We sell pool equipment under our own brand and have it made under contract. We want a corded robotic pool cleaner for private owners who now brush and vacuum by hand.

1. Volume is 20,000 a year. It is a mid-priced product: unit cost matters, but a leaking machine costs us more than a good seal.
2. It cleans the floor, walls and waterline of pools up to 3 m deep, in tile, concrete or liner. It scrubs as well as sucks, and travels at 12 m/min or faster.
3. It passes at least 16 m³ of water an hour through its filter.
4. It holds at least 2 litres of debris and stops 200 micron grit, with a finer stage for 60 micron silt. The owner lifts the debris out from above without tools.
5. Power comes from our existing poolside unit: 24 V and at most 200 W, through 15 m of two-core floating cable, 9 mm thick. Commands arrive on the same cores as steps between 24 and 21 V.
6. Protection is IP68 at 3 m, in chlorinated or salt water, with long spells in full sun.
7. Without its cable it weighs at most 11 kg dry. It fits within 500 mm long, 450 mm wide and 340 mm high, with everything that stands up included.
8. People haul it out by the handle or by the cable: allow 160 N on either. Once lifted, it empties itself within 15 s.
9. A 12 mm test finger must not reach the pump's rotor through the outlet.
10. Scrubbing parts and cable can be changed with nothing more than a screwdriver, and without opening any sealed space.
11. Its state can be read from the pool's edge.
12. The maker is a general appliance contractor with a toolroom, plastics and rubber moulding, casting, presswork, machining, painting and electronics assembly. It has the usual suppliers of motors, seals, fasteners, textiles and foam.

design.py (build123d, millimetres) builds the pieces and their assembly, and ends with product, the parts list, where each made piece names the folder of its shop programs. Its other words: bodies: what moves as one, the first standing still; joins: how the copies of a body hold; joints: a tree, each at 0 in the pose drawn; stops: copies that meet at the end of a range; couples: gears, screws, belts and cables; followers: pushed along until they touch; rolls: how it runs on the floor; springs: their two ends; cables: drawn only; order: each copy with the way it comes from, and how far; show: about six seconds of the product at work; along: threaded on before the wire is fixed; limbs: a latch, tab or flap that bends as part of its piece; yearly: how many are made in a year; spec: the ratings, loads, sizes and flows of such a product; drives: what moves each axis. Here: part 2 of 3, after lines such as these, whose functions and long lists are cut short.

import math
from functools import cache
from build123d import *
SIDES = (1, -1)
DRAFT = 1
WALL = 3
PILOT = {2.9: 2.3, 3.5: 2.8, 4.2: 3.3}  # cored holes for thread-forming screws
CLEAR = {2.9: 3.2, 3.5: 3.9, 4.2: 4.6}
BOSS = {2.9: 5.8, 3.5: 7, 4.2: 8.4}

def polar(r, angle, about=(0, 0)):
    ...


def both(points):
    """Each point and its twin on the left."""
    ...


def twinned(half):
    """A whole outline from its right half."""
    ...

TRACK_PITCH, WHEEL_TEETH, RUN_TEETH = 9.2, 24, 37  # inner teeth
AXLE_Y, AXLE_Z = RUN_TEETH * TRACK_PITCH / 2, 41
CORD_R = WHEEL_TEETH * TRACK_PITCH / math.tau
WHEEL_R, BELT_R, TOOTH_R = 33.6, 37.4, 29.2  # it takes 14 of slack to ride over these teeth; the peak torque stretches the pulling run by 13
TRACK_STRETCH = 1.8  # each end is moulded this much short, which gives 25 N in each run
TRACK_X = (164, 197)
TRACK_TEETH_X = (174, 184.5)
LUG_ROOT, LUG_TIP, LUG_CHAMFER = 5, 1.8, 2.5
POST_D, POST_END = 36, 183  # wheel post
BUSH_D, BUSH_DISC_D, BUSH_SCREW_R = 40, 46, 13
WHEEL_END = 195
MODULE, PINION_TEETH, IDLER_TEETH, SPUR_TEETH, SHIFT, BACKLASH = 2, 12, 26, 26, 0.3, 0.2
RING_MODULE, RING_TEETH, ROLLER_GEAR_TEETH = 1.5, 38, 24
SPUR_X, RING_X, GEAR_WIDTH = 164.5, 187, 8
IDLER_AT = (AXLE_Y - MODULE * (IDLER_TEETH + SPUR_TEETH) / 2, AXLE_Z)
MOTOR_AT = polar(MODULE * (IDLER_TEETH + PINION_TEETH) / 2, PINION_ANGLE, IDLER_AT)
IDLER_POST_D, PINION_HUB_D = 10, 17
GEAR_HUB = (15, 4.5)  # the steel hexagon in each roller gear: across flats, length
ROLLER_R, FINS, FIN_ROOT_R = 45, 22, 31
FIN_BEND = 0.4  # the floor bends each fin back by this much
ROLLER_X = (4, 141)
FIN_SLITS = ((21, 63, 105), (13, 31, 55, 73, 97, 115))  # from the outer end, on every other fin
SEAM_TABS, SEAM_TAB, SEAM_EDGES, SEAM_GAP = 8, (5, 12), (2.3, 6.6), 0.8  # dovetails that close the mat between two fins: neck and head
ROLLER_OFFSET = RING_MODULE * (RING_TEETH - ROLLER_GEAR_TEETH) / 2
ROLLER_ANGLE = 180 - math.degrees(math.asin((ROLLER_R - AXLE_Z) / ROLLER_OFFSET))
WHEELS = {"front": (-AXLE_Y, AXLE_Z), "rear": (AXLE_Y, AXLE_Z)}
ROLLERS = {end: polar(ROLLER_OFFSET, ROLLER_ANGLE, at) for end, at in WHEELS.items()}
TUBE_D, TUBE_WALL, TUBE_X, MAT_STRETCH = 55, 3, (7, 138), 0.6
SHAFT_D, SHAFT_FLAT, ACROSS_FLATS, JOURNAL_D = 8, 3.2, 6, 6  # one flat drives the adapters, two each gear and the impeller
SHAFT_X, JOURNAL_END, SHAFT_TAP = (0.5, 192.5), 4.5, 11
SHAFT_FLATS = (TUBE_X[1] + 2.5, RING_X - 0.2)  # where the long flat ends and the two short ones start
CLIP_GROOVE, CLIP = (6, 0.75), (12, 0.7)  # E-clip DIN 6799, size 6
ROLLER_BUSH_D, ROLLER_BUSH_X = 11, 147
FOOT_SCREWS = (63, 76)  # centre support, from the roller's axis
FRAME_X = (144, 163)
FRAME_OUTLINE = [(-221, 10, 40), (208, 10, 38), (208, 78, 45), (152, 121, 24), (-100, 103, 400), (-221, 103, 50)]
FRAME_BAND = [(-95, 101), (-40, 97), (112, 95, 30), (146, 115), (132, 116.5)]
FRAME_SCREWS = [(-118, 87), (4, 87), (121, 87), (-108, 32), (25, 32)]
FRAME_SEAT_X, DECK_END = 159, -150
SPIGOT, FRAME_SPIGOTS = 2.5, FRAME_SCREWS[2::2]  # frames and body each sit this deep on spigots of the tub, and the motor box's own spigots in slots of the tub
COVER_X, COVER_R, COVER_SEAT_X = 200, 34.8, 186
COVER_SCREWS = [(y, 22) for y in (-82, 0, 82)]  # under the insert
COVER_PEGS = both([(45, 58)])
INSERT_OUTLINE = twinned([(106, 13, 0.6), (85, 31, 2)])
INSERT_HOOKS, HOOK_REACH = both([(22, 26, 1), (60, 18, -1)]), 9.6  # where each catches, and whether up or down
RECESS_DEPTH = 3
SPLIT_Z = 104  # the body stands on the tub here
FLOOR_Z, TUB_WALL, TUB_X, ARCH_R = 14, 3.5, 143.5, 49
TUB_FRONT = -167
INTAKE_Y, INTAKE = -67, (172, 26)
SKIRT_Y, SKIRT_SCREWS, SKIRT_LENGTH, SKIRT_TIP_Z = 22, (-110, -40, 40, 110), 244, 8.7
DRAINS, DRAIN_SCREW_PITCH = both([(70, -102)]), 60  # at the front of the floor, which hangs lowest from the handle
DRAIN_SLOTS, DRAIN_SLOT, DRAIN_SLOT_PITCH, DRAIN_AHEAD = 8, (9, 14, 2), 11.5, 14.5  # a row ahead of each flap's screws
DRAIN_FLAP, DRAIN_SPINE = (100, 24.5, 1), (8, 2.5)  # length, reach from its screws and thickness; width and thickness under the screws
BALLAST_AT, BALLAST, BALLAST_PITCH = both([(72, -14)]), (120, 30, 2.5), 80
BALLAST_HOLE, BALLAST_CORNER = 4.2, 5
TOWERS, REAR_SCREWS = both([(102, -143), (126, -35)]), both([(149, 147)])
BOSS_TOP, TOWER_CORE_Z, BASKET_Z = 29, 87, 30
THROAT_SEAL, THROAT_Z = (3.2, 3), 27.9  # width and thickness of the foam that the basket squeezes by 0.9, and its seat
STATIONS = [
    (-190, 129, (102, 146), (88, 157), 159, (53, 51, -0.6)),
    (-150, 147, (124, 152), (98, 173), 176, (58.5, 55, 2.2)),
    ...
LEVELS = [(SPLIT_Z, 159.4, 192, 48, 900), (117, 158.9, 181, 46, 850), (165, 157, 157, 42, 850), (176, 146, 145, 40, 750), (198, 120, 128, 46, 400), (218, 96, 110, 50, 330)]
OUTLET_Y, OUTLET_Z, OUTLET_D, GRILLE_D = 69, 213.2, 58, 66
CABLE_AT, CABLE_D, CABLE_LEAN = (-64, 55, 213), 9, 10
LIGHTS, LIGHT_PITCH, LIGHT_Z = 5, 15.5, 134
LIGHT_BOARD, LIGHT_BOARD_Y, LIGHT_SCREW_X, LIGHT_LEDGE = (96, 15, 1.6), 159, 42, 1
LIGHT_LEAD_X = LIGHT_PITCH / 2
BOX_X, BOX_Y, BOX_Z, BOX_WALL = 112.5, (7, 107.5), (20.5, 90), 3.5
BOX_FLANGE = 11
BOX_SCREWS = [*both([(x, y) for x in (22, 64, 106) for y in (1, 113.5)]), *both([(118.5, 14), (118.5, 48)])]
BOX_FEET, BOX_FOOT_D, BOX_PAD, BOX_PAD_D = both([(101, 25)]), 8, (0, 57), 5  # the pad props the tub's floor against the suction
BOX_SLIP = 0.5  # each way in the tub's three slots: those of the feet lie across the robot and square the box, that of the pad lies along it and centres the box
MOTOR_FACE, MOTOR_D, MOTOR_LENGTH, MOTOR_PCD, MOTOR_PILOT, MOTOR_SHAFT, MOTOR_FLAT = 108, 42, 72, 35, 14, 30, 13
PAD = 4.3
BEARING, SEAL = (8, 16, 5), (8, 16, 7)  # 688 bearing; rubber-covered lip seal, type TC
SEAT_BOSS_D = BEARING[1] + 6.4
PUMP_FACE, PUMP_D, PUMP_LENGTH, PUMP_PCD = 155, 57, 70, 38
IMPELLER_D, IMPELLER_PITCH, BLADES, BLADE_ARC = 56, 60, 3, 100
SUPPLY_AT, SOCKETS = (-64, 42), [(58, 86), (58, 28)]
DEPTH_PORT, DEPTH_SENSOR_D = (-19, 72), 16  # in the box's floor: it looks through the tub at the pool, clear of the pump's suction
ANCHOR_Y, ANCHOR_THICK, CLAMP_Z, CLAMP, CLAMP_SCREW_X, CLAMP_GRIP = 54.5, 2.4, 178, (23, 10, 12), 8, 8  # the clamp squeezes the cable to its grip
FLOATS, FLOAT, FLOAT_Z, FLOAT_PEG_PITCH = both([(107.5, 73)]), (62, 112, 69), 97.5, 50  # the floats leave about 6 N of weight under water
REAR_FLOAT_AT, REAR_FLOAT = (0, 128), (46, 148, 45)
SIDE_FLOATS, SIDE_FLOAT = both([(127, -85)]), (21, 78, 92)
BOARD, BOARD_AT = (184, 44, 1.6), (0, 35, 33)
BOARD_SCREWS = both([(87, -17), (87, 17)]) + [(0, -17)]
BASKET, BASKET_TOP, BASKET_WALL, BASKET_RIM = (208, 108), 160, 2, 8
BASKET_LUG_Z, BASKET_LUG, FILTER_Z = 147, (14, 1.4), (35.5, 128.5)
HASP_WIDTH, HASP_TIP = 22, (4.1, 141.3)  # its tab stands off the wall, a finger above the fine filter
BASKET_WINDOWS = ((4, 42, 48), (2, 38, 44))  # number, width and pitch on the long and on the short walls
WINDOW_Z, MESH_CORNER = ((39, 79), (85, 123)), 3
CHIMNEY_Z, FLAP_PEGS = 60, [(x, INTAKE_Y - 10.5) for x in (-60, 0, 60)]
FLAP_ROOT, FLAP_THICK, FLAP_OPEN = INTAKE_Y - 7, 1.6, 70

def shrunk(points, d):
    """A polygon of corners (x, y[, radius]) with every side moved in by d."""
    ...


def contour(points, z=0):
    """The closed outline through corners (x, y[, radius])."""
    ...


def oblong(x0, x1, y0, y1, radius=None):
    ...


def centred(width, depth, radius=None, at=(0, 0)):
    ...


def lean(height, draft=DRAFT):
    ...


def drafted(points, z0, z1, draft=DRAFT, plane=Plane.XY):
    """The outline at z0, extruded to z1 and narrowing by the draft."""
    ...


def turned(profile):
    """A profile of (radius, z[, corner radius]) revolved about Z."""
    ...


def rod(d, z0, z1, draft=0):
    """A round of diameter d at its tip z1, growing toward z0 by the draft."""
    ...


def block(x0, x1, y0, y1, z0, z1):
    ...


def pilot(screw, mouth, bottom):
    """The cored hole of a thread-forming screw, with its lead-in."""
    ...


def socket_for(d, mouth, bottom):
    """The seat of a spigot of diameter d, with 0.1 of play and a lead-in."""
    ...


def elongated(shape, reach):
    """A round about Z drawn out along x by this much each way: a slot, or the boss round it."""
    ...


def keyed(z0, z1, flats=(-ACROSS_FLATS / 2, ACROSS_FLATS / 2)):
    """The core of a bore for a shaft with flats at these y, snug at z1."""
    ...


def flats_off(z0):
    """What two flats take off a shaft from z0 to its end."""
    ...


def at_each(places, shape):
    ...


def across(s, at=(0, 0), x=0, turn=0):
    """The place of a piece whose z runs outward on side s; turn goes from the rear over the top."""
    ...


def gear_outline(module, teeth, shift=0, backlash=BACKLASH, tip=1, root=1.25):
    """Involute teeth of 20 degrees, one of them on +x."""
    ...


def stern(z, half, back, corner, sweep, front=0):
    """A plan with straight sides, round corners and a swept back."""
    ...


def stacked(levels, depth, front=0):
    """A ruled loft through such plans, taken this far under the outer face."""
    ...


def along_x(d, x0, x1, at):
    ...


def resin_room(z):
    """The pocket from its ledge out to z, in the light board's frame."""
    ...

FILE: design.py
# ---------------------------------------------------------------- chassis


@cache
def tub_skin(depth=0.0):
    """The tub's outside, or the room this far inside it. Its ends arch over the rollers."""
    r, top = ARCH_R + depth, SPLIT_Z + bool(depth)
    front, rear = ROLLERS["front"], ROLLERS["rear"]
    end = math.degrees(math.acos((TUB_FRONT + depth - front[0]) / r))
    fore, aft = [polar(r, a, front) for a in (1, end / 2, end)], [polar(r, a, rear) for a in (90, 135, 179)]
    floor = FLOOR_Z + depth
    with BuildPart() as skin:
        with BuildSketch(Plane.YZ):
            with BuildLine():
                ThreePointArc(*fore)
                Polyline(fore[2], (fore[2][0] - 0.25, top), (210, top), (210, aft[0][1]), aft[0])
                ThreePointArc(*aft)
                FilletPolyline(aft[2], (aft[2][0] - 0.55, floor), (fore[0][0] + 0.55, floor), fore[0], radius=4 - depth)
            make_face()
        extrude(amount=150, both=True)
        add(drafted(oblong(-TUB_X + depth, TUB_X - depth, -200, 220), SPLIT_Z + 1, 5), mode=Mode.INTERSECT)
        z, half, back, corner, sweep = LEVELS[0]
        add(stacked([(5, half - 2, back - 2, corner - 2, sweep), (z + 6, half, back, corner, sweep)], depth, -200), mode=Mode.INTERSECT)
    return skin.part


def float_peg(root, seat):
    """A peg that a float is pushed onto, and the rib that it sits on. The body above keeps the float from leaving it."""
    return rod(4, root, seat + 22, 0.6).fuse(drafted(centred(12, 2.4), root, seat))


INTAKE_PLAN = centred(*INTAKE, 3.5, (0, INTAKE_Y))
THROAT_SEAL_PLAN = shrunk(centred(*INTAKE, 3.5), -1.7)
FOOT_FRONT = [(0, ROLLERS["front"][0] + d) for d in FOOT_SCREWS]
FOOT_REAR = [(0, ROLLERS["rear"][0] - d) for d in FOOT_SCREWS]
SKIRT_HOLES = [(x, INTAKE_Y + s * SKIRT_Y) for s in SIDES for x in SKIRT_SCREWS]
DRAIN_HOLES = [(x + s * DRAIN_SCREW_PITCH / 2, y) for x, y in DRAINS for s in SIDES]
DRAIN_PLANS = [centred(*DRAIN_SLOT, (x + DRAIN_SLOT_PITCH * (k - (DRAIN_SLOTS - 1) / 2), y - DRAIN_AHEAD)) for x, y in DRAINS for k in range(DRAIN_SLOTS)]
BALLAST_HOLES = [(x + s * BALLAST_PITCH / 2, y) for x, y in BALLAST_AT for s in SIDES]
FLANGE_SEAT_Z = SPLIT_Z - TUB_WALL - 0.3
SPLIT_EDGE = [(foot - 3.3 * (y < -140), y) for y, foot, *_ in STATIONS[:5]]


def split_plan(grow, z0, z1):
    """The prism over the body's outline at the split."""
    _, half, back, corner, sweep = LEVELS[0]
    aft = Solid.extrude(Face(stern(z0, half + grow, back + grow, corner + grow, sweep, SPLIT_EDGE[-1][1])), (0, 0, z1 - z0))
    return drafted(twinned([(x + grow, y) for x, y in SPLIT_EDGE]), z0, z1, 0).fuse(aft)


def deck_notches():
    """Where the frames' decks lie over the tub's front corners."""
    return [drafted([(s * x, y) for x, y in (*SPLIT_EDGE[:2], (155, DECK_END), (155, SPLIT_EDGE[0][1]))], SPLIT_Z - 4.2, SPLIT_Z + 1, -DRAFT) for s in SIDES]


@cache
def make_tub():
    inner, within = FLOOR_Z + TUB_WALL, tub_skin(TUB_WALL / 2)
    pad, rib_top = Pos(*BOX_PAD) * Rot(0, 0, 90), BOX_Z[0] - 0.3
    with BuildPart() as tub:
        add(tub_skin())
        # bosses for the side frames
        add([across(s, at) * rod(BOSS[3.5] + 0.6, TUB_X - 3, FRAME_SEAT_X - WALL, DRAFT) for at in FRAME_SCREWS for s in SIDES])
        # a flange on each side shuts the hull under the body's flank, with a seat for the rear screw
        wedge = [(TUB_X - 1, SPLIT_Z), (161, SPLIT_Z), (161, SPLIT_Z - TUB_WALL + 0.4), (TUB_X - 1, SPLIT_Z - TUB_WALL)]
        add([drafted([(s * x, z) for x, z in wedge], -200, 200, 0, Plane.XZ) & split_plan(-0.3, 95, SPLIT_Z) for s in SIDES] + at_each(REAR_SCREWS, rod(8, SPLIT_Z - 1, FLANGE_SEAT_Z, DRAFT)))
        add(tub_skin(TUB_WALL), mode=Mode.SUBTRACT)
        # intake throat with the shoulder for its seal; bosses for what hangs under the floor; pegs for the floats; slotted sockets and pads under the motor box
        add([
            drafted(shrunk(INTAKE_PLAN, -4.3), inner - 1, THROAT_Z, 0.6), drafted(shrunk(INTAKE_PLAN, -1.7), THROAT_Z - 1, BASKET_Z + 8),
            *at_each([(s * FLOAT_PEG_PITCH / 2, REAR_FLOAT_AT[1] + 12) for s in SIDES], float_peg(91.5, FLOAT_Z)),
            *at_each([*SKIRT_HOLES, *BALLAST_HOLES, *FOOT_FRONT, *DRAIN_HOLES], rod(BOSS[3.5], inner - 1, BOSS_TOP, DRAFT)),
            *at_each([(x, y + s * FLOAT_PEG_PITCH / 2) for x, y in SIDE_FLOATS for s in SIDES], rod(4, inner - 1, inner + 22, 0.6)),
            *at_each(FOOT_REAR, rod(8, inner - 1, BOX_Z[0], DRAFT)), *at_each(BOX_FEET, elongated(rod(BOX_FOOT_D + 4.4, inner - 1, BOX_Z[0], DRAFT), BOX_SLIP)),
            pad * elongated(rod(BOX_PAD_D + 4.4, inner - 1, rib_top, DRAFT), BOX_SLIP),
            *[drafted(centred(2, 96, at=(x, 56)), inner - 1, rib_top) for x in (-70, -35, 35, 70)],
            drafted(centred(282, 2.2, at=(0, 3.5)), inner - 1, BOSS_TOP + 6, 0.6) - [block(x - 25, x + 25, 0, 9, 0, 50) for x, _ in DRAINS],
        ])
        # towers for the body's screws, whose tips enter it as spigots, and a lip inside each of its rear flanks
        tower = turned([(0, FLOOR_Z), (7.6, FLOOR_Z), (6.6, TOWER_CORE_Z), (3.7, TOWER_CORE_Z + WALL), (3.5, SPLIT_Z), (0, SPLIT_Z)])
        add([*[shape & within for shape in at_each(TOWERS, tower)], *at_each(TOWERS, rod(BOSS[3.5] - 0.1, SPLIT_Z - 1, SPLIT_Z + SPIGOT, DRAFT)),
             *[drafted(centred(2.2, 95, at=(s * (LEVELS[0][1] - WALL - 1.3), 87)), SPLIT_Z - 1, SPLIT_Z + SPIGOT + 1, 5) for s in SIDES]])
        add([
            *at_each(TOWERS, rod(8.2, FLOOR_Z - 1, TOWER_CORE_Z, 0.8)), *at_each(TOWERS, pilot(3.5, SPLIT_Z + SPIGOT, SPLIT_Z + SPIGOT - 15.5)),
            *at_each(REAR_SCREWS, rod(CLEAR[3.5], FLANGE_SEAT_Z - 1, SPLIT_Z + 1)), drafted(INTAKE_PLAN, FLOOR_Z - 1, BASKET_Z + 9, 0.6),
            *at_each([*SKIRT_HOLES, *BALLAST_HOLES, *FOOT_FRONT, *DRAIN_HOLES], pilot(3.5, FLOOR_Z, BOSS_TOP - 1.5)),
            *at_each(FOOT_REAR, rod(CLEAR[3.5], FLOOR_Z - 1, BOX_Z[0] + 1)), *at_each(BOX_FEET, elongated(rod(CLEAR[3.5], FLOOR_Z - 1, BOX_Z[0] + 1), BOX_SLIP)),
            *at_each(BOX_FEET, elongated(socket_for(BOX_FOOT_D, BOX_Z[0], BOX_Z[0] - SPIGOT), BOX_SLIP)), pad * elongated(socket_for(BOX_PAD_D, rib_top, inner), BOX_SLIP),
            Pos(*DEPTH_PORT) * rod(DEPTH_SENSOR_D + 0.5, inner + 1, FLOOR_Z - 1, DRAFT),
            *[drafted(plan, FLOOR_Z - 1, inner + 1) for plan in DRAIN_PLANS],
            *[across(s, at) * pilot(3.5, FRAME_SEAT_X - WALL, TUB_X - 1.3) for at in FRAME_SCREWS for s in SIDES],
            *[along_x(PINION_HUB_D + 0.6, s * 135, s * 150, MOTOR_AT) for s in SIDES], *deck_notches(),
        ], mode=Mode.SUBTRACT)
    return tub.part


def make_throat_seal():
    """Soft half-closed EPDM foam with an adhesive back."""
    width, thick = THROAT_SEAL
    with BuildPart() as seal:
        add(drafted(shrunk(THROAT_SEAL_PLAN, -width), 0, thick, 0))
        add(drafted(THROAT_SEAL_PLAN, -1, thick + 1, 0), mode=Mode.SUBTRACT)
    return seal.part


def make_skirt():
    """A row of thin flaps beside the intake: grit and twigs pass under them, and what is thicker folds them. Origin: under the floor, on its row of screws."""
    flaps, tip = 20, SKIRT_TIP_Z - FLOOR_Z
    with BuildPart() as skirt:
        with BuildSketch(Plane.YZ):
            Polygon((-6, 0), (7, 0), (7, -1), (6.9, tip), (6.2, tip), (6.1, -1), (4.2, -1), (4, -2.5), (-6, -2.5), align=None)
        extrude(amount=SKIRT_LENGTH / 2, both=True)
        with Locations((0, 6.5, tip / 2 - 1)), GridLocations(SKIRT_LENGTH / flaps, 0, flaps - 1, 1):
            Box(1.2, 3, -tip, mode=Mode.SUBTRACT)
        # a flap across each end meets that of the other skirt, so the pump draws from the brushed strip and not from the sides
        for s in SIDES:
            add([drafted(oblong(*sorted((s * end, s * (end + width))), 0.3 - SKIRT_Y, 7), 0, z) for end, width, z in ((SKIRT_LENGTH / 2 - 0.5, 1.2, tip), (SKIRT_LENGTH / 2 - 4, 4, -1.2))])
        with Locations([(x, 0) for x in SKIRT_SCREWS]):
            Hole(CLEAR[3.5] / 2)
    return skirt.part


def make_drain_flap():
    """The pump's suction holds it shut on its slots, and the water in the lifted hull folds it down. Origin: under the floor, between its screws."""
    (length, reach, thick), (width, spine) = DRAIN_FLAP, DRAIN_SPINE
    with BuildPart() as flap:
        add([drafted(oblong(-length / 2, length / 2, -reach, width / 2, 2), 0, -thick, 0), drafted(centred(length, width, 2), 0, -spine, 0)])
        with GridLocations(DRAIN_SCREW_PITCH, 0, 2, 1):
            Hole(CLEAR[3.5] / 2)
    return flap.part


def make_ballast():
    with BuildPart() as plate:
        with BuildSketch():
            RectangleRounded(*BALLAST[:2], BALLAST_CORNER)
            with GridLocations(BALLAST_PITCH, 0, 2, 1):
                Circle(BALLAST_HOLE / 2, mode=Mode.SUBTRACT)
        extrude(amount=BALLAST[2])
    return plate.part


def make_centre_support():
    """Carries the inner ends of two rollers. Origin: their axis; z across the robot, +x toward the tub."""
    under, half = FLOOR_Z - ROLLER_R, ROLLER_X[0] - 0.5
    arm = [(0, 12), (ARCH_R - 2, 4, 4), (ARCH_R - 1, under - 0.5), (FOOT_SCREWS[0] - 6, under - 0.5), (FOOT_SCREWS[0] - 6, under - 3.5), (30, under - 3.5, 6), (0, -12)]
    with BuildPart() as support:
        add([drafted(arm, 0, s * half) for s in SIDES] + [rod(2 * FIN_ROOT_R + 6, 0, s * half, DRAFT) for s in SIDES])
        hollow = [(16, 6.5, 1), (ARCH_R - 4.6, 1.6, 1.5), (ARCH_R - 3.8, under - 0.8, 1), (30, under - 0.8, 3), (16, -22, 1)]
        add([shape for s in SIDES for shape in (drafted(hollow, s * half, s * 1.2), turned([(6, s * half), (FIN_ROOT_R + 0.5, s * half), (FIN_ROOT_R + 0.4, s * 1.2), (6.1, s * 1.2)]))], mode=Mode.SUBTRACT)
        add([Rot(0, 0, 52) * drafted(oblong(FIN_ROOT_R + 1.5, ARCH_R - 0.2, -2, 2), 0, s * half) for s in SIDES])  # a strut passes knocks on to the tub's arch
        add(drafted(oblong(FOOT_SCREWS[0] - 8, FOOT_SCREWS[1] + 6, -7, 7, 3), -under, -under + 3.5, 0, Plane.XZ))
        add([Plane.XZ.location * Pos(d, 0) * rod(CLEAR[3.5], -under - 1, -under + 5) for d in FOOT_SCREWS] + [rod(JOURNAL_D + 0.3, -5, 5)], mode=Mode.SUBTRACT)
    return support.part


# ---------------------------------------------------------------- running gear. These pieces lie with z across the robot, x along it and y up.


def frame_shell(depth):
    return drafted(shrunk(FRAME_OUTLINE, depth), FRAME_X[1] - depth, 122 - bool(depth), -DRAFT)

@cache
def make_side_frame_right():
    face, back = FRAME_X[1], FRAME_X[1] - WALL
    wheels, rollers = list(WHEELS.values()), list(ROLLERS.values())
    screws = [polar(-BUSH_SCREW_R, ROLLER_ANGLE, at) for at in wheels]
    upright = Plane.YZ.location.inverse()
    with BuildPart() as frame:
        add(frame_shell(0))
        add(drafted(FRAME_BAND, face - 0.5, face + 1, 30))
        # wheel posts, idler post, posts for the cover and two rails that back the track
        add([
            *at_each(wheels, rod(POST_D - 0.7, face - 1, POST_END, DRAFT).fuse(rod(BUSH_DISC_D, face - 1, SPUR_X - 0.5))),
            Pos(*IDLER_AT) * rod(IDLER_POST_D, face - 1, SPUR_X + GEAR_WIDTH - 0.2).fuse(rod(IDLER_POST_D + 5, face - 1, SPUR_X - 0.5)),
            *at_each([*COVER_SCREWS, *COVER_PEGS], rod(BOSS[3.5], face - 1, COVER_SEAT_X, DRAFT)),
            drafted(oblong(-138, 88, AXLE_Z - TOOTH_R + 0.5, AXLE_Z - TOOTH_R + 3.1, 1.2), face - 1, TRACK_TEETH_X[1], 0.6),
            drafted(oblong(-138, 88, AXLE_Z + TOOTH_R - 3.1, AXLE_Z + TOOTH_R - 0.5, 1.2), face - 1, TRACK_TEETH_X[1], 0.6),
            *at_each(FRAME_SCREWS, rod(11, face - 1, face + 0.6, 30)),
            Pos(*MOTOR_AT) * (turned([(47, face - 0.5), (50, face - 0.5), (49.4, face + 0.7), (47.6, face + 0.7)]) & block(-50, 50, 32, 47, 150, 170)),
        ])
        # hollowed round the seats of the roller bushes and of the pinion's hub, the screw wells and two ribs
        add(frame_shell(WALL).fuse(*at_each(wheels, rod(POST_D - 0.7 - 2 * WALL, back - 1, POST_END - WALL, DRAFT))) - [
            *at_each(rollers, rod(ROLLER_BUSH_D + 3.6, POST_END, ROLLER_BUSH_X, 0.6)),
            *at_each(screws, rod(BOSS[3.5], POST_END, POST_END - 14, DRAFT)),
            Pos(*MOTOR_AT) * rod(PINION_HUB_D + 5.5, back + 1, 152, DRAFT),
            Pos(*IDLER_AT) * rod(BOSS[4.2], back + 1, 155, DRAFT),
            *[Pos(*at) * rod(12, back + 1, FRAME_SEAT_X - WALL - SPIGOT * (at in FRAME_SPIGOTS), DRAFT) for at in FRAME_SCREWS],
            *[drafted(oblong(y - 1.1, y + 1.1, 8, 78), back + 1, FRAME_X[0] + 0.3, 0.6) for y in (-131, 104)],
        ], mode=Mode.SUBTRACT)
        add([
            *at_each(rollers, turned([(0, ROLLER_BUSH_X), (ROLLER_BUSH_D / 2 + 0.4, ROLLER_BUSH_X), (ROLLER_BUSH_D / 2, ROLLER_BUSH_X + 0.4), (ROLLER_BUSH_D / 2 - lean(POST_END + 0.6 - ROLLER_BUSH_X, 0.6), POST_END + 1), (0, POST_END + 1)])),
            *at_each(screws, pilot(3.5, POST_END, POST_END - 12.3)),
            Pos(*MOTOR_AT) * rod(PINION_HUB_D + 0.45, face + 1, 151, 0.6), *at_each(FRAME_SPIGOTS, socket_for(BOSS[3.5] + 0.6, FRAME_SEAT_X - WALL - SPIGOT, FRAME_SEAT_X - WALL)),
            Pos(*IDLER_AT) * pilot(4.2, SPUR_X + GEAR_WIDTH - 0.2, 156.5),
            *at_each(FRAME_SCREWS, rod(7.4, face + 1, FRAME_SEAT_X, DRAFT).fuse(rod(CLEAR[3.5], 155, face))),
            *at_each([*COVER_SCREWS, *COVER_PEGS], pilot(3.5, COVER_SEAT_X, face + 1.5)),
        ], mode=Mode.SUBTRACT)
        # the rim ends at the tub and at the body; at the front it reaches in as a deck beside the nose
        clear = drafted([(100, -240), (FRAME_X[0], -240), (FRAME_X[0], -170, 14), (100, -170)], 0, 130, 0)
        add([upright * shape for shape in (clear, block(100, FRAME_X[0], -180, 220, 0, SPLIT_Z - 3.7), block(100, FRAME_X[0], DECK_END, 220, 0, 130))], mode=Mode.SUBTRACT)
        add(upright * split_plan(0.6, SPLIT_Z - 5, 130), mode=Mode.SUBTRACT)
        x, y = REAR_SCREWS[0]  # a driver reaches the rear screw through this notch
        add(upright * drafted([(140, y - 5), (x + 4.5, y - 4.5, 4), (x + 4.5, y + 4.5, 4), (140, y + 5)], 5, 18, 0), mode=Mode.SUBTRACT)
    return frame.part


def make_side_frame_left():
    with BuildPart() as frame:
        add(make_side_frame_right())
        mirror(about=Plane.YZ, mode=Mode.REPLACE)
    return frame.part


def on_track(s):
    """The place s along the track's cord line, from its rear end over the top; its y points outward."""
    quarter, run, end = CORD_R * math.pi / 2, 2 * AXLE_Y, AXLE_Y - TRACK_STRETCH
    s = (s + quarter) % (4 * quarter + 2 * run)
    half_turn, s = divmod(s, 2 * quarter + run)
    angle = math.degrees(min(s, 2 * quarter) / CORD_R) - 90
    return Pos(0, AXLE_Z) * Rot(0, 0, 180 * half_turn) * Pos(end * (1 - max(s - 2 * quarter, 0) / AXLE_Y), 0) * Rot(0, 0, angle - 90)


@cache
def make_track():
    teeth, (x0, x1) = WHEEL_TEETH + 2 * RUN_TEETH, TRACK_X
    corners = [(BELT_R - 0.6, x0), (BELT_R, x0), (AXLE_Z, x0 + LUG_CHAMFER), (AXLE_Z, x1 - LUG_CHAMFER), (BELT_R, x1), (BELT_R - 0.6, x1)]
    lug = drafted(corners, -4, 4, 0, Plane.YZ) & drafted(twinned([(LUG_ROOT / 2 + 0.2, BELT_R - 0.6), (LUG_TIP / 2, AXLE_Z)]), x0, x1, 0)
    tooth = drafted(twinned([(2.7, WHEEL_R + 0.5), (1.5, TOOTH_R)]), *TRACK_TEETH_X, 0)
    with BuildPart() as track:
        with BuildSketch(Plane.XY.offset(x0)):
            with Locations((0, AXLE_Z)):
                SlotCenterToCenter(2 * (AXLE_Y - TRACK_STRETCH), 2 * BELT_R)
                SlotCenterToCenter(2 * (AXLE_Y - TRACK_STRETCH), 2 * WHEEL_R, mode=Mode.SUBTRACT)
        extrude(amount=x1 - x0)
        add([on_track(k * TRACK_PITCH) * lug for k in range(0, teeth, 2)] + [on_track(k * TRACK_PITCH) * tooth for k in range(teeth)])
    return track.part


def wheel(driven):
    web, band, bore = SPUR_X + GEAR_WIDTH, TRACK_TEETH_X[1] + 0.5, BUSH_D / 2 + 0.2
    ring_r, drum_r = RING_MODULE * (RING_TEETH / 2 - 0.85), TOOTH_R - 0.3
    with BuildPart() as part:
        add(turned([(bore + 0.4, SPUR_X), (23.2, SPUR_X), (23.3, web), (drum_r - 0.25, web), (drum_r, band), (WHEEL_R - 0.02, band), (WHEEL_R - 0.12, WHEEL_END - 0.6), (WHEEL_R - 0.7, WHEEL_END),
                    (ring_r, WHEEL_END), (ring_r, RING_X), (drum_r - 2.6, RING_X), (drum_r - 2.75, web + WALL), (23.2, web + WALL), (23.1, POST_END - 0.3), (bore + 0.2, POST_END - 0.3), (bore, SPUR_X + 0.4)]))
        tooth = drafted([(drum_r - 0.8, -1.9), (WHEEL_R - 0.02, -1.3), (WHEEL_R - 0.02, 1.3), (drum_r - 0.8, 1.9)], band, web)
        add([Rot(0, 0, (k + 0.5) * 360 / WHEEL_TEETH) * tooth for k in range(WHEEL_TEETH)])
        extrude(Pos(0, 0, RING_X) * gear_outline(RING_MODULE, RING_TEETH, backlash=-BACKLASH, tip=1.25, root=1), GEAR_WIDTH, dir=(0, 0, 1), mode=Mode.SUBTRACT)
        if driven:
            add(Solid.extrude(Pos(0, 0, SPUR_X) * gear_outline(MODULE, SPUR_TEETH, SHIFT, tip=0.85), (0, 0, GEAR_WIDTH)) - rod(45, 160, 180))
    return part.part


def make_drive_wheel():
    return wheel(True)


def make_front_wheel():
    return wheel(False)


def make_wheel_bush():
    """A sleeve on the post, with the disc that keeps the wheel on. The roller's shaft passes it on +x."""
    r = BUSH_D / 2
    with BuildPart() as bush:
        add(turned([(POST_D / 2 + 0.1, SPUR_X), (r - 0.5, SPUR_X), (r, SPUR_X + 1), (r + 0.18, POST_END), (BUSH_DISC_D / 2, POST_END), (BUSH_DISC_D / 2, POST_END + WALL), (0, POST_END + WALL), (0, POST_END), (POST_D / 2 - 0.25, POST_END)]))
        with Locations((ROLLER_OFFSET, 0)):
            add(rod(13, POST_END + 1, RING_X - 0.5))
            add(rod(SHAFT_D + 0.3, 180, 190), mode=Mode.SUBTRACT)
        with Locations((-BUSH_SCREW_R, 0)):
            add(rod(CLEAR[3.5], 180, 190), mode=Mode.SUBTRACT)
    return bush.part


def hexagon(flats):
    return [(*polar(flats / math.sqrt(3), 60 * k), 0.8) for k in range(6)]


def make_gear_hub():
    """Takes a jammed brush's torque from the shaft's narrow flats, and spreads it over the gear's hexagon."""
    (flats, length), z = GEAR_HUB, SHAFT_FLATS[1]
    with BuildPart() as hub:
        add(drafted(hexagon(flats), z, z + length, 0))
        add(rod(SHAFT_D + 0.08, z - 1, z + 6) & drafted(centred(10, ACROSS_FLATS + 0.08), z - 1, z + 6, 0), mode=Mode.SUBTRACT)
    return hub.part


def make_roller_gear():
    (flats, length), z = GEAR_HUB, SHAFT_FLATS[1]
    with BuildPart() as gear:
        extrude(Pos(0, 0, RING_X + 1) * gear_outline(RING_MODULE, ROLLER_GEAR_TEETH), GEAR_WIDTH - 1.2, dir=(0, 0, 1))
        add(turned([(11, RING_X), (13.6, RING_X), (13.5, RING_X + 4.8), (11.1, RING_X + 4.8)]), mode=Mode.SUBTRACT)
        add(rod(21.6, RING_X + 2, z))
        add([drafted(hexagon(flats + 0.05), z + length, z - 1, -0.6), keyed(z + length - 1, SHAFT_X[1]), rod(9.6, WHEEL_END, SHAFT_X[1])], mode=Mode.SUBTRACT)
    return gear.part


def make_idler_gear():
    with BuildPart() as gear:
        extrude(Pos(0, 0, SPUR_X - 0.2) * gear_outline(MODULE, IDLER_TEETH, -SHIFT), GEAR_WIDTH - 1, dir=(0, 0, 1))
        add(rod(IDLER_POST_D + 5, SPUR_X, SPUR_X + GEAR_WIDTH - 0.6))
        ribs = [Rot(0, 0, 60 * k) * drafted(centred(44, 2), SPUR_X, SPUR_X + GEAR_WIDTH) for k in range(3)]
        add(turned([(7.8, SPUR_X + WALL), (19.9, SPUR_X + WALL), (20, SPUR_X + GEAR_WIDTH), (7.7, SPUR_X + GEAR_WIDTH)]) - ribs, mode=Mode.SUBTRACT)
        add(rod(IDLER_POST_D + 0.3, 160, 180), mode=Mode.SUBTRACT)
    return gear.part


def make_pinion():
    tip, r = MOTOR_FACE + MOTOR_SHAFT, PINION_HUB_D / 2
    with BuildPart() as pinion:
        extrude(Pos(0, 0, SPUR_X - 0.5) * gear_outline(MODULE, PINION_TEETH, SHIFT, tip=0.9), GEAR_WIDTH, dir=(0, 0, 1))
        add(turned([(0, tip - MOTOR_FLAT), (6.8, tip - MOTOR_FLAT), (7, tip), (r - 0.2, tip + 2), (r + 0.05, SPUR_X), (0, SPUR_X)]))
        add([keyed(tip - MOTOR_FLAT - 1, tip), rod(4.4, tip - 1, tip + 4), rod(11.2, 175, tip + 3, DRAFT)], mode=Mode.SUBTRACT)
    return pinion.part


def cover_recess(depth):
    """The hollow for the insert, with its sloping surround."""
    floor = twinned([(INSERT_OUTLINE[0][0] + 13, 0), (INSERT_OUTLINE[1][0] + 0.3, INSERT_OUTLINE[1][1] + 0.5, 2)])
    mouth = twinned([(INSERT_OUTLINE[0][0] + 24, 0), (INSERT_OUTLINE[1][0] + 3, INSERT_OUTLINE[1][1] + 14, 8)])
    return Solid.make_loft([contour(shrunk(floor, -depth / 2), COVER_X - RECESS_DEPTH - depth), contour(shrunk(mouth, -depth / 2), COVER_X + 0.2 - depth)], ruled=True)


@cache
def make_side_cover():
    back, floor = COVER_X - 2.4, COVER_X - RECESS_DEPTH
    windows = [oblong(x - 3.3, x + 3.3, *sorted((y, y - 2.6 * s))) for x, y, s in INSERT_HOOKS]
    with BuildPart() as cover:
        with BuildSketch(Plane.XY.offset(back)):
            with Locations((0, AXLE_Z)):
                SlotCenterToCenter(2 * AXLE_Y, 2 * COVER_R)
        extrude(amount=COVER_X - back)
        fillet(cover.edges().group_by(Axis.Z)[-1], 1.5)
        # ribs and posts behind it, and a sleeve for each hook of the insert
        sill = AXLE_Z - WHEEL_R + 0.8
        add([cover_recess(2.2) & block(-140, 140, sill, 80, 190, 200), *[drafted(centred(250, 1.5, at=(0, y)), back + 0.5, 190) for y in (52, 66)],
             *at_each(COVER_SCREWS, rod(11.4, floor - 1, COVER_SEAT_X, DRAFT)), *[drafted(shrunk(window, -1.7), floor - 1, floor - HOOK_REACH + 0.1) for window in windows],
             *at_each(COVER_PEGS, rod(3.6, back + 0.5, COVER_SEAT_X, DRAFT).fuse(rod(PILOT[3.5] - 0.2, COVER_SEAT_X + 1, COVER_SEAT_X - 4)))])
        add([cover_recess(0) & block(-140, 140, sill + 3, 80, 190, 201),
             *at_each(COVER_SCREWS, rod(7.4, COVER_X, COVER_SEAT_X + WALL, DRAFT).fuse(rod(CLEAR[3.5], 180, 190))),
             *[drafted(window, floor - HOOK_REACH, COVER_X, -0.6) for window in windows]], mode=Mode.SUBTRACT)
    return cover.part


def make_side_insert():
    floor = COVER_X - RECESS_DEPTH
    with BuildPart() as insert:
        add(drafted(INSERT_OUTLINE, floor, floor + 1.5, 0))
        add(drafted(INSERT_OUTLINE, floor + 1.5, floor + 2.4, 15))
        # hooks with shallow barbs, so that it can be prised off the cover's screws
        hook = [(-1.6, 0), (-0.15, 0), (-0.15, HOOK_REACH), (0.45, HOOK_REACH), (0.45, HOOK_REACH + 0.7), (-0.4, HOOK_REACH + 2.4), (-1.35, HOOK_REACH + 2.4)]
        for x, y, s in INSERT_HOOKS:
            add(drafted([(y + s * out, floor - down) for out, down in hook], x - 4, x + 4, 0, Plane.YZ) & drafted(centred(6, 10, at=(x, y)), floor, floor - HOOK_REACH - 3))
    return insert.part


def mat_seam():
    """The gap round the dovetails, cut along +x."""
    (neck, head), (y0, y1), (x0, x1) = SEAM_TAB, SEAM_EDGES, ROLLER_X
    middles = [x0 + (x1 - x0) * (k + 0.5) / SEAM_TABS for k in range(SEAM_TABS)]
    edge = [corner for x in middles for corner in ((y0, x - neck / 2, 0.8), (y1, x - head / 2, 0.8), (y1, x + head / 2, 0.8), (y0, x + neck / 2, 0.8))]
    end = [(-5, x0 - 5), (y0, x0 - 5), *edge, (y0, x1 + 5), (-5, x1 + 5)]
    outer, inner = (drafted(shrunk(end, s * SEAM_GAP / 2), 20 - s, FIN_ROOT_R + 2 + s, 0, Plane.YZ) for s in (-1, 1))
    return (outer - inner) & block(0, 50, 0, 20, x0 - 1, x1 + 1)


@cache
def make_roller_mat():
    """It wraps its tube and closes with dovetails, so a worn one is unbuttoned and changed in place."""
    x0, x1 = ROLLER_X
    fins = []
    for slits, width in zip(FIN_SLITS, (3, 1.2)):
        blade = drafted([(FIN_ROOT_R - 0.5, -1.1), (ROLLER_R + FIN_BEND, -0.6), (ROLLER_R + FIN_BEND, 0.6), (FIN_ROOT_R - 0.5, 1.1)], x0, x1, 0)
        root, mouth = width / 2, width / 2 + lean(48 - FIN_ROOT_R, 0.6)
        slit = drafted([(FIN_ROOT_R + 2, -root), (50, -mouth), (50, mouth), (FIN_ROOT_R + 2, root)], -2, 2, 0, Plane.XZ)
        fins.append(blade - at_each([(0, 0, x1 - at) for at in slits], slit))
    with BuildPart() as mat:
        with BuildSketch(Plane.XY.offset(x0)):
            Circle(FIN_ROOT_R)
            Circle(TUBE_D / 2 - MAT_STRETCH, mode=Mode.SUBTRACT)
        extrude(amount=x1 - x0)
        add(mat_seam(), mode=Mode.SUBTRACT)
        add([Rot(0, 0, 360 * k / FINS) * fins[k % 2] for k in range(FINS)])
    return mat.part


def make_roller_tube():
    with BuildPart() as tube:
        with BuildSketch():
            Circle(TUBE_D / 2)
            Circle(TUBE_D / 2 - TUBE_WALL, mode=Mode.SUBTRACT)
        extrude(amount=TUBE_X[1] - TUBE_X[0])
    return tube.part


def make_roller_adapter():
    """A spoked plug for each end of the tube, which floods and drains through its six windows. Origin: the tube's end; the plug points to +z."""
    r, flange, depth = TUBE_D / 2 - TUBE_WALL - 0.03, 2.5, 14
    with BuildPart() as adapter:
        add(turned([(0, -flange), (TUBE_D / 2 - 0.3, -flange), (TUBE_D / 2 - 0.3, 0), (r, 0), (r - 0.22, depth - 0.6), (r - 0.6, depth), (r - 2.1, depth), (r - 2.3, 0), (6.6, 0), (6.4, depth), (0, depth)]))
        with PolarLocations(0, 6):
            add(drafted(oblong(6, r - 1.5, -0.9, 0.9), -0.5, depth - 2))
        spokes = [Rot(0, 0, 60 * k) * drafted(centred(TUBE_D, 4), -flange - 1, 1, 0) for k in range(3)]
        add(turned([(7.5, -flange), (r - 2.5, -flange), (r - 2.4, 0), (7.4, 0)]) - spokes, mode=Mode.SUBTRACT)
        add(keyed(depth + 1, -flange, (-SHAFT_D, SHAFT_FLAT)), mode=Mode.SUBTRACT)
    return adapter.part


def make_roller_shaft():
    x0, x1, r, tap = *SHAFT_X, SHAFT_D / 2, SHAFT_X[1] - SHAFT_TAP
    with BuildPart() as shaft:
        add(turned([(0, x0), (JOURNAL_D / 2 - 0.5, x0), (JOURNAL_D / 2, x0 + 0.5), (JOURNAL_D / 2, JOURNAL_END), (r, JOURNAL_END), (r, x1 - 0.5), (r - 0.5, x1), (2, x1), (2, tap), (1.65, tap), (1.65, tap - 3), (0, tap - 4)]))
        add([block(-5, 5, SHAFT_FLAT, 5, 0, SHAFT_FLATS[0]), *flats_off(SHAFT_FLATS[1])], mode=Mode.SUBTRACT)
        with Locations((0, 0, SHAFT_FLATS[0])):
            add(ring(CLIP_GROOVE[0], 2 * SHAFT_D, CLIP_GROOVE[1]), mode=Mode.SUBTRACT)
    return shaft.part


def make_roller_bush():
    """Its flange lies on the frame, and the shaft's clip keeps it there."""
    r, bore = ROLLER_BUSH_D / 2 + 0.045, SHAFT_D / 2 + 0.12
    with BuildPart() as bush:
        add(turned([(bore, -1), (bore + 0.06, -5.4), (6.6, -5.4), (6.8, -2), (8, -2), (8, 0), (r, 0), (r - lean(7.4, 0.6), 7.4), (r - 0.45, 8), (bore + 0.1, 8)]))
    return bush.part


# ---------------------------------------------------------------- motor box and pump

BOX_PLAN = oblong(-BOX_X, BOX_X, *BOX_Y, 5.5)
BOX_FLOOR, COVER_TOP = BOX_Z[0] + BOX_WALL, BOX_Z[1] + BOX_WALL
MOTOR_HOLES = [polar(MOTOR_PCD / 2, 45 + 90 * k) for k in range(4)]
PUMP_HOLES = [polar(PUMP_PCD / 2, 45 + 90 * k) for k in range(4)]
GROOVE = (1.6, -1.6, 2.4)  # the gasket's groove: its edges from the wall's outer face, its depth
SEAT = BEARING[2] + SEAL[2] + 0.2
ANCHOR_TOP = CLAMP_Z + CLAMP[1] / 2 + 1
CLAMP_SCREWS = [(SUPPLY_AT[0] + s * CLAMP_SCREW_X, CLAMP_Z) for s in SIDES]


def seal_seat(holes, stock=0):
    """The bore for pilot, bearing and seal, and the screw holes, from a motor's face. The seat is moulded with stock, and bored to H7."""
    r = BEARING[1] / 2 - stock
    return [turned([(0, -1), (MOTOR_PILOT / 2, -1), (MOTOR_PILOT / 2, PAD), (r, PAD), (r, PAD + SEAT - 0.4 - stock), (r + 0.4 + stock, PAD + SEAT), (0, PAD + SEAT)]), *at_each(holes, rod(3.3, -1, PAD + 1))]


def box_room(depth):
    return drafted(shrunk(BOX_PLAN, depth), BOX_Z[1], BOX_Z[0] + depth)


@cache
def make_motor_box(stock=0):
    top, faces = BOX_Z[1], [across(s, MOTOR_AT, MOTOR_FACE) for s in SIDES]
    board = [(BOARD_AT[0] + x, BOARD_AT[1] + y) for x, y in BOARD_SCREWS]
    lands = [block(*sorted((s * MOTOR_FACE, s * 115)), MOTOR_AT[0] + y - 1, MOTOR_AT[0] + y + 1, 0, MOTOR_AT[1] + z) for s in SIDES for y, z in ((-15.5, 13), (15.5, 13))]
    ribs = [drafted(centred(2.6, BOX_Y[1] - BOX_Y[0] + 1, at=(x, sum(BOX_Y) / 2 - 4)), top - 1, BOX_Z[0] + 16, 0.6) for x in (-85, -43, 0, 43, 85)]
    with BuildPart() as box:
        add([box_room(0), *ribs, drafted(shrunk(BOX_PLAN, -BOX_FLANGE), top, top - 4.4), *at_each(BOX_SCREWS, rod(BOSS[3.5], top - 1, top - 14, DRAFT)),
             *[face * rod(MOTOR_D + 1, 2, PAD).fuse(rod(SEAT_BOSS_D, 2, PAD + SEAT, DRAFT)) for face in faces], *at_each(BOX_FEET, rod(BOX_FOOT_D, BOX_Z[0] + 1, BOX_Z[0] - SPIGOT, DRAFT)),
             Pos(*BOX_PAD) * rod(BOX_PAD_D, BOX_Z[0] + 1, BOX_Z[0] - SPIGOT, DRAFT)])
        # each motor's face lies square on two lands and a relief under them
        add([box_room(BOX_WALL) - lands, block(-MOTOR_FACE, MOTOR_FACE, MOTOR_AT[0] - 14.5, MOTOR_AT[0] + 14.5, BOX_FLOOR, MOTOR_AT[1] - 12)], mode=Mode.SUBTRACT)
        add([*at_each(board, rod(BOSS[2.9], BOX_FLOOR - 1, BOARD_AT[2], DRAFT)), *at_each([*BOX_FEET, *FOOT_REAR], rod(BOSS[3.5], BOX_FLOOR - 1, BOX_Z[0] + 13, DRAFT))])
        add([drafted(shrunk(BOX_PLAN, GROOVE[1]), top - GROOVE[2], top, 0) - drafted(shrunk(BOX_PLAN, GROOVE[0]), top - 3, top + 1, 0),
             *at_each(BOX_SCREWS, pilot(3.5, top, top - 15)), *at_each(board, pilot(2.9, BOARD_AT[2], BOARD_AT[2] - 9)),
             *at_each(FOOT_REAR, pilot(3.5, BOX_Z[0], BOX_Z[0] + 10.5)), *at_each(BOX_FEET, pilot(3.5, BOX_Z[0] - SPIGOT, BOX_Z[0] + 10.5)), Pos(*DEPTH_PORT) * rod(12.3, BOX_Z[0] - 1, BOX_FLOOR + 1),
             *[face * cut for face in faces for cut in seal_seat(MOTOR_HOLES, stock)]], mode=Mode.SUBTRACT)
    return box.part


def make_gasket():
    z = BOX_Z[1] - GROOVE[2]
    with BuildPart() as gasket:
        add(drafted(shrunk(BOX_PLAN, -1.05), z, z + 3, 0))
        add(drafted(shrunk(BOX_PLAN, 1.05), z - 1, z + 4, 0), mode=Mode.SUBTRACT)
    return gasket.part


FLOAT_PEGS = [(x, y + s * FLOAT_PEG_PITCH / 2) for x, y in FLOATS for s in SIDES]


def anchor_holes():
    """The clamp's two screw holes, each with a square seat for the head."""
    return [Plane.XZ.location * Pos(*at) * rod(CLEAR[3.5], 1 - ANCHOR_Y, -ANCHOR_Y - 5).fuse(rod(BOSS[3.5], -ANCHOR_Y - ANCHOR_THICK, -ANCHOR_Y - 5)) for at in CLAMP_SCREWS]


@cache
def make_box_cover(stock=0):
    z, pump = BOX_Z[1], Pos(0, OUTLET_Y)
    with BuildPart() as cover:
        add(drafted(shrunk(BOX_PLAN, -BOX_FLANGE), z, COVER_TOP))
        add([pump * rod(PUMP_D + 1.5 + 2 * BOX_WALL, z + 1, PUMP_FACE + PAD, DRAFT), pump * rod(SEAT_BOSS_D, PUMP_FACE, PUMP_FACE + PAD + SEAT, DRAFT),
             drafted(shrunk(BOX_PLAN, BOX_WALL + 0.3), z + 1, z - 2.5) - drafted(shrunk(BOX_PLAN, BOX_WALL + 2.3), z + 2, z - 3, -DRAFT),
             *[drafted(centred(2.4, 96, at=(x, 57)), z + 1, COVER_TOP + 7) for x in (-41, 41)], drafted(centred(150, 2.4, at=(0, 11)), z + 1, COVER_TOP + 7),
             *at_each(FLOAT_PEGS, float_peg(z + 1, FLOAT_Z))])
        # the ribbed post on which the cable is clamped, above its plug
        x, land = SUPPLY_AT[0], CLAMP_Z - CLAMP[1] / 2 - 1
        plate = [(ANCHOR_Y - lean(land - z, 0.6), z + 1), (ANCHOR_Y, land), (ANCHOR_Y, ANCHOR_TOP), (ANCHOR_Y + ANCHOR_THICK + 0.1, ANCHOR_TOP), (ANCHOR_Y + ANCHOR_THICK + 1.1, z + 1)]
        rib = [(ANCHOR_Y + 1, z + 1), (ANCHOR_Y + 1, ANCHOR_TOP), (ANCHOR_Y + 9, ANCHOR_TOP), (ANCHOR_Y + 24, z + 1)]
        add([drafted(side, x - 15, x + 15, 0, Plane.YZ) & drafted(centred(width, 80, at=(x, ANCHOR_Y)), ANCHOR_TOP, z, -0.6) for side, width in ((plate, CLAMP[0]), (rib, 2))])
        add([pump * rod(PUMP_D + 1.5, z - 3, PUMP_FACE, DRAFT), *[pump * Pos(0, 0, PUMP_FACE) * cut for cut in seal_seat(PUMP_HOLES, stock)],
             *at_each(BOX_SCREWS, rod(CLEAR[3.5], z - 1, z + 5)), Pos(*SUPPLY_AT) * rod(16.3, z - 1, z + 5), *at_each(SOCKETS, rod(12.3, z - 1, z + 5)), *anchor_holes()], mode=Mode.SUBTRACT)
    return cover.part


def clamp_block():
    return drafted(centred(*CLAMP[:2], 3), 0, CLAMP[2])


def make_cable_clamp():
    """Its two teeth bite the cable against the post, and keep pull and twist off the plug. Origin: the middle of the face that lies on the post."""
    r = CABLE_D / 2 + 0.1
    groove = lambda depth, y0, y1: drafted([(-r - 0.2, -1), (r + 0.2, -1), (r, depth, r - 0.1), (-r, depth, r - 0.1)], y0, y1, 0, Plane.XZ)
    with BuildPart() as clamp:
        add(clamp_block())
        teeth = [drafted(centred(2 * r + 2, 2, at=(0, 2.5 * s)), CABLE_D + 1, CLAMP_GRIP, 15) for s in SIDES]
        add([groove(CABLE_D, -10, 10) - teeth, *at_each(both([(CLAMP_SCREW_X, 0)]), pilot(3.5, 0, CLAMP[2] + 0.5))], mode=Mode.SUBTRACT)
    return clamp.part


def foam_block(size, pegs_x=0):
    with BuildPart() as foam:
        add(drafted(centred(*size[:2], 6), 0, size[2], 1.2))
        fillet(foam.edges().group_by(Axis.Z)[-1], 3)
        with Locations((pegs_x, 0)), GridLocations(0, FLOAT_PEG_PITCH, 1, 2):
            add(rod(3.6, -1, 24, 0.6), mode=Mode.SUBTRACT)
    return foam.part


def make_float():
    return foam_block(FLOAT)


def make_side_float():
    return foam_block(SIDE_FLOAT)


def make_rear_float():
    with BuildPart() as foam:
        add(foam_block(REAR_FLOAT, 12))
        add(drafted(centred(60, 10, at=(0, -LIGHT_LEAD_X)), LIGHT_Z - FLOAT_Z - 4, 60, -5), mode=Mode.SUBTRACT)  # the way of the lights' lead
    return foam.part


IMPELLER_Z = PUMP_FACE + MOTOR_SHAFT - MOTOR_FLAT


def blade(upper, lower, tip, hub=7):
    """A stretch of a left-hand screw surface, from lower to upper about it."""
    sections = []
    for k in range(7):
        angle = BLADE_ARC * k / 6
        z = IMPELLER_Z + 3 + IMPELLER_PITCH * angle / 360
        sections.append(Rot(0, 0, -angle) * Plane.XZ.location * contour([(hub, z + lower * 1.8), (tip, z + lower), (tip, z + upper), (hub, z + upper * 1.8)]))
    return Solid.make_loft(sections)


def make_impeller():
    tip = PUMP_FACE + MOTOR_SHAFT
    with BuildPart() as impeller:
        add(turned([(0, IMPELLER_Z), (7.6, IMPELLER_Z), (7.3, IMPELLER_Z + 23, 1), (0, IMPELLER_Z + 23)]))
        root = rod(15.4, IMPELLER_Z + 23, IMPELLER_Z, 0.6) & blade(0.3, -22, 10, 6)
        for shape in (root, blade(1, -1, IMPELLER_D / 2)):
            with PolarLocations(0, BLADES):
                add(shape)
        add([keyed(IMPELLER_Z - 1, tip), rod(4.4, tip - 1, tip + 4), rod(9, 200, tip + 3, DRAFT)], mode=Mode.SUBTRACT)
    return impeller.part


def bare_board(size, holes):
    with BuildPart() as board:
        with BuildSketch():
            RectangleRounded(*size[:2], 2)
            with Locations(holes):
                Circle(CLEAR[2.9] / 2, mode=Mode.SUBTRACT)
        extrude(amount=size[2])
    return board.part


def make_main_board():
    return bare_board(BOARD, BOARD_SCREWS)


def make_light_board():
    return bare_board(LIGHT_BOARD, both([(LIGHT_SCREW_X, 0)]))


def make_potting():
    """Resin poured over the back of the light board, round its edge, its screws and its lead. It bonds to the pocket all round, and so seals both sides of the board."""
    with BuildPart() as resin:
        add(resin_room(-4.5))
        add([drafted(centred(*LIGHT_BOARD[:2], 2), 0, 3, 0), *at_each(both([(LIGHT_SCREW_X, 0)]), rod(5.8, -2.6, 0)), Pos(LIGHT_LEAD_X, 0) * rod(4.4, -5, 1)], mode=Mode.SUBTRACT)
    return resin.part


# ---------------------------------------------------------------- basket

BASKET_PLAN = centred(*BASKET, 8, (0, INTAKE_Y))
BASKET_DRAFT = 1


def basket_room(depth):
    return drafted(shrunk(BASKET_PLAN, depth), BASKET_TOP, BASKET_Z + depth, BASKET_DRAFT)


def on_basket_wall(k, depth=0.0):
    """The middle of wall k at the rim; z points out of the wall, y up it."""
    return Pos(0, INTAKE_Y, BASKET_TOP) * Rot(0, 0, 90 * k) * Pos(0, depth - BASKET[1 - k % 2] / 2) * Rot(90 + BASKET_DRAFT, 0, 0)

@cache
def make_basket():
    throat, end, side = shrunk(INTAKE_PLAN, -2.2), BASKET[0] / 2, BASKET[1] / 2 - lean(BASKET_TOP - FILTER_Z[0], BASKET_DRAFT)
    with BuildPart() as basket:
        add([basket_room(0), drafted(shrunk(BASKET_PLAN, -BASKET_RIM), BASKET_TOP, BASKET_TOP - WALL)])
        for s in SIDES:  # a lug for the cover's hasp, a bead that the fine filter snaps over, and a ledge that stops it
            lug = [(end - 1, BASKET_LUG_Z), (end + BASKET_LUG[1], BASKET_LUG_Z), (end + BASKET_LUG[1], BASKET_LUG_Z + 1.5), (end - 1, BASKET_LUG_Z + 5)]
            bead = [(side - 0.5, FILTER_Z[0] + 0.4), (side + 0.6, FILTER_Z[0] - 0.7), (side - 0.5, FILTER_Z[0] - 3)]
            ledge = [(BASKET[1] / 2 + out, FILTER_Z[1] + up) for out, up in ((-1, 0.1), (0.6, 0.1), (0.6, 1.3), (-1, 2.5))]
            add([drafted([(s * x, z) for x, z in lug], -INTAKE_Y - BASKET_LUG[0] / 2, -INTAKE_Y + BASKET_LUG[0] / 2, 0, Plane.XZ),
                 *[drafted([(INTAKE_Y + s * y, z) for y, z in rib], -25, 25, 0, Plane.YZ) for rib in (bead, ledge)]])
        add([basket_room(BASKET_WALL), *[drafted(oblong(*sorted((s * end, s * (end + HASP_TIP[0] + 0.3))), INTAKE_Y - HASP_WIDTH / 2 - 0.4, INTAKE_Y + HASP_WIDTH / 2 + 0.4), BASKET_TOP - WALL - 0.1, BASKET_TOP + 1, 0) for s in SIDES]], mode=Mode.SUBTRACT)
        add(drafted(shrunk(throat, -BASKET_WALL), BASKET_Z + 1, CHIMNEY_Z))
        windows = []
        for k in range(4):
            count, width, pitch = BASKET_WINDOWS[k % 2]
            for x, (z0, z1) in ((pitch * (n - (count - 1) / 2), zs) for n in range(count) for zs in WINDOW_Z):
                windows.append(Pos(0, INTAKE_Y) * Rot(0, 0, 90 * k) * drafted(oblong(x - width / 2, x + width / 2, z0, z1, 3), BASKET[1 - k % 2] / 2 - 6, BASKET[1 - k % 2] / 2 + 1, 0, Plane.XZ))
        add([*windows, drafted(throat, BASKET_Z - 0.5, CHIMNEY_Z - BASKET_WALL), drafted(centred(INTAKE[0] - 4, 20.5, 3, (0, INTAKE_Y + 3.75)), CHIMNEY_Z - 3, CHIMNEY_Z + 1, 0),
             *at_each(FLAP_PEGS, rod(3, CHIMNEY_Z - 3, CHIMNEY_Z + 1))], mode=Mode.SUBTRACT)
    return basket.part


def mesh_size(k):
    count, width, pitch = BASKET_WINDOWS[k]
    return (pitch * (count - 1) + width + 4, WINDOW_Z[1][1] - WINDOW_Z[0][0] + 6, 0.5)


def mesh_panel(k):
    with BuildPart() as panel:
        with BuildSketch():
            RectangleRounded(*mesh_size(k)[:2], MESH_CORNER)
        extrude(amount=mesh_size(k)[2])
    return panel.part


def make_long_mesh():
    return mesh_panel(0)


def make_short_mesh():
    return mesh_panel(1)


def make_check_flap():
    with BuildPart() as flap:
        add(drafted(centred(INTAKE[0] + 6, 32, 4, (0, INTAKE_Y + 1)), CHIMNEY_Z, CHIMNEY_Z + FLAP_THICK, 0))
        under = CHIMNEY_Z - BASKET_WALL
        with Locations(FLAP_PEGS):
            add(turned([(0, CHIMNEY_Z), (1.45, CHIMNEY_Z), (1.45, under), (2.25, under), (0.8, under - 3.5), (0, under - 3.5)]))
    return flap.part


def finger_well(s, depth):
    return drafted(shrunk(oblong(-36, 36, *sorted((INTAKE_Y + s * 5, INTAKE_Y + s * 32)), 6), -depth), BASKET_TOP + BASKET_WALL + 0.01 * (not depth), BASKET_TOP - 20 - depth, 3)


def make_basket_cover():
    top, end, under = BASKET_TOP + BASKET_WALL, BASKET[0] / 2, BASKET_LUG_Z - 0.3
    with BuildPart() as cover:
        add(drafted(shrunk(BASKET_PLAN, -BASKET_RIM), BASKET_TOP, top, 0))
        add([drafted(shrunk(BASKET_PLAN, BASKET_WALL + 0.3), BASKET_TOP + 1, BASKET_TOP - 4) - drafted(shrunk(BASKET_PLAN, BASKET_WALL + 1.9), top, BASKET_TOP - 5, -DRAFT), *[finger_well(s, BASKET_WALL) for s in SIDES]])
        out, tip = HASP_TIP
        for s in SIDES:  # a hasp through each end of the rim, with a flared tab to pull it off its lug
            hasp = [(end + 0.05, BASKET_TOP), (end + 1.7, BASKET_TOP), (end + 1.7, tip + 3.2), (end + out, tip), (end + out - 1.1, tip - 0.8), (end + 0.25, tip + 2.7)]
            add(drafted([(s * x, z) for x, z in hasp], -INTAKE_Y - HASP_WIDTH / 2, -INTAKE_Y + HASP_WIDTH / 2, 0, Plane.XZ))
            add(drafted(centred(BASKET_LUG[0] + 0.8, 5.4, at=(INTAKE_Y, under + 2.7)), s * (end - 0.2), s * (end + 3), 0, Plane.YZ), mode=Mode.SUBTRACT)
        # finger wells, and two vents that let the air out as it sinks
        add([cut for s in SIDES for cut in (finger_well(s, 0), Pos(s * 60, INTAKE_Y) * rod(3, BASKET_TOP - 1, top + 1))], mode=Mode.SUBTRACT)
    return cover.part


@cache
def make_fine_filter():
    """The pleated sleeve that slips over the basket, between two end frames."""
    z0, z1 = FILTER_Z
    ring, pleats = contour(shrunk(BASKET_PLAN, -0.3)), 60
    zigzag = lambda out: [tuple(ring.position_at(k / (2 * pleats)) + ring.tangent_at(k / (2 * pleats)).cross(Vector(0, 0, 1)) * (out + 3.4 * (k % 2)))[:2] for k in range(2 * pleats)]
    with BuildPart() as sleeve:
        add(drafted(zigzag(0.9), z0 + 2, z1 - 2, 0) - drafted(zigzag(0.2), z0, z1, 0))
        for z in (z0, z1 - 3):
            add(drafted(shrunk(BASKET_PLAN, -5), z, z + 3, 0) - drafted(shrunk(BASKET_PLAN, lean(BASKET_TOP - z - 3, BASKET_DRAFT)), z - 1, z + 4, 0))
    return sleeve.part


# ---------------------------------------------------------------- bought parts


def motor_case(diameter, length, holes, waist):
    """Face on z = 0, with its pilot and four M3 holes."""
    r = diameter / 2
    with BuildPart() as case:
        add(turned([(0, -length), (r - 1.5, -length), (r, 1.5 - length), (r, -waist - 1), (r - 0.6, -waist - 1), (r - 0.6, -waist), (r, -waist), (r, -1), (r - 1, 0), (MOTOR_PILOT / 2 - 0.05, 0), (MOTOR_PILOT / 2 - 0.05, 2), (SHAFT_D / 2 + 0.03, 2), (SHAFT_D / 2 + 0.03, -20), (0, -20)]))
        with Locations(holes):
            add(rod(3, 0, -7), mode=Mode.SUBTRACT)
    return case.part


def make_gearmotor():
    return motor_case(MOTOR_D, MOTOR_LENGTH, MOTOR_HOLES, 36)


def make_pump_motor():
    return motor_case(PUMP_D, PUMP_LENGTH, PUMP_HOLES, 10)


def make_motor_shaft():
    r = SHAFT_D / 2
    with BuildPart() as shaft:
        add(turned([(0, -19.8), (r, -19.8), (r, MOTOR_SHAFT - 0.5), (r - 0.5, MOTOR_SHAFT), (2, MOTOR_SHAFT), (2, MOTOR_SHAFT - 10), (0, MOTOR_SHAFT - 10)]))
        add(flats_off(MOTOR_SHAFT - MOTOR_FLAT), mode=Mode.SUBTRACT)
    return shaft.part


def ring(inner, outer, height):
    with BuildPart() as part:
        with BuildSketch():
            Circle(outer / 2)
            Circle(inner / 2, mode=Mode.SUBTRACT)
        extrude(amount=height)
    return part.part


def make_bearing_inner():
    return ring(BEARING[0], 10.6, BEARING[2])


def make_bearing_outer():
    return ring(11, BEARING[1], BEARING[2])


def make_shaft_seal():
    r, edge, width = SEAL[0] / 2, SEAL[1] / 2, SEAL[2]
    with BuildPart() as seal:
        add(turned([(edge - 0.3, 0), (edge, 0.6), (edge, width), (edge - 1.1, width), (edge - 1.1, 2), (r + 1.7, 2), (r + 1.7, width - 0.5), (r + 1, width - 0.5), (r, width - 2), (r + 0.9, 2), (r, 0.6), (r + 0.6, 0)]))
    return seal.part


def pan_screw(d, length, head, height, point):
    with BuildPart() as screw:
        add(turned([(0, -length), (d * (0.1 if point else 0.39), -length), (d / 2, d * (0.8 if point else 0.12) - length), (d / 2, 0), (head / 2, 0), (head / 2, 0.55 * height), (0.33 * head, height), (0, height)]))
        add([drafted(centred(*size), height, 0.35 * height, 5) for size in ((0.55 * head, 0.14 * head), (0.14 * head, 0.55 * head))], mode=Mode.SUBTRACT)
    return screw.part


def make_tapping_screw(d, length):
    return pan_screw(d, length, round(1.89 * d, 1), round(0.83 * d, 1), True)


def make_machine_screw(d, length):
    return pan_screw(d, length, *{3: (5.6, 2.4), 4: (8, 3.1)}[d], False)


def make_clip():
    with BuildPart() as clip:
        add(ring(CLIP_GROOVE[0], *CLIP))
        add(drafted(twinned([(2.63, 0), (2.63, 2), (4.2, 7)]), -1, 2, 0), mode=Mode.SUBTRACT)
    return clip.part
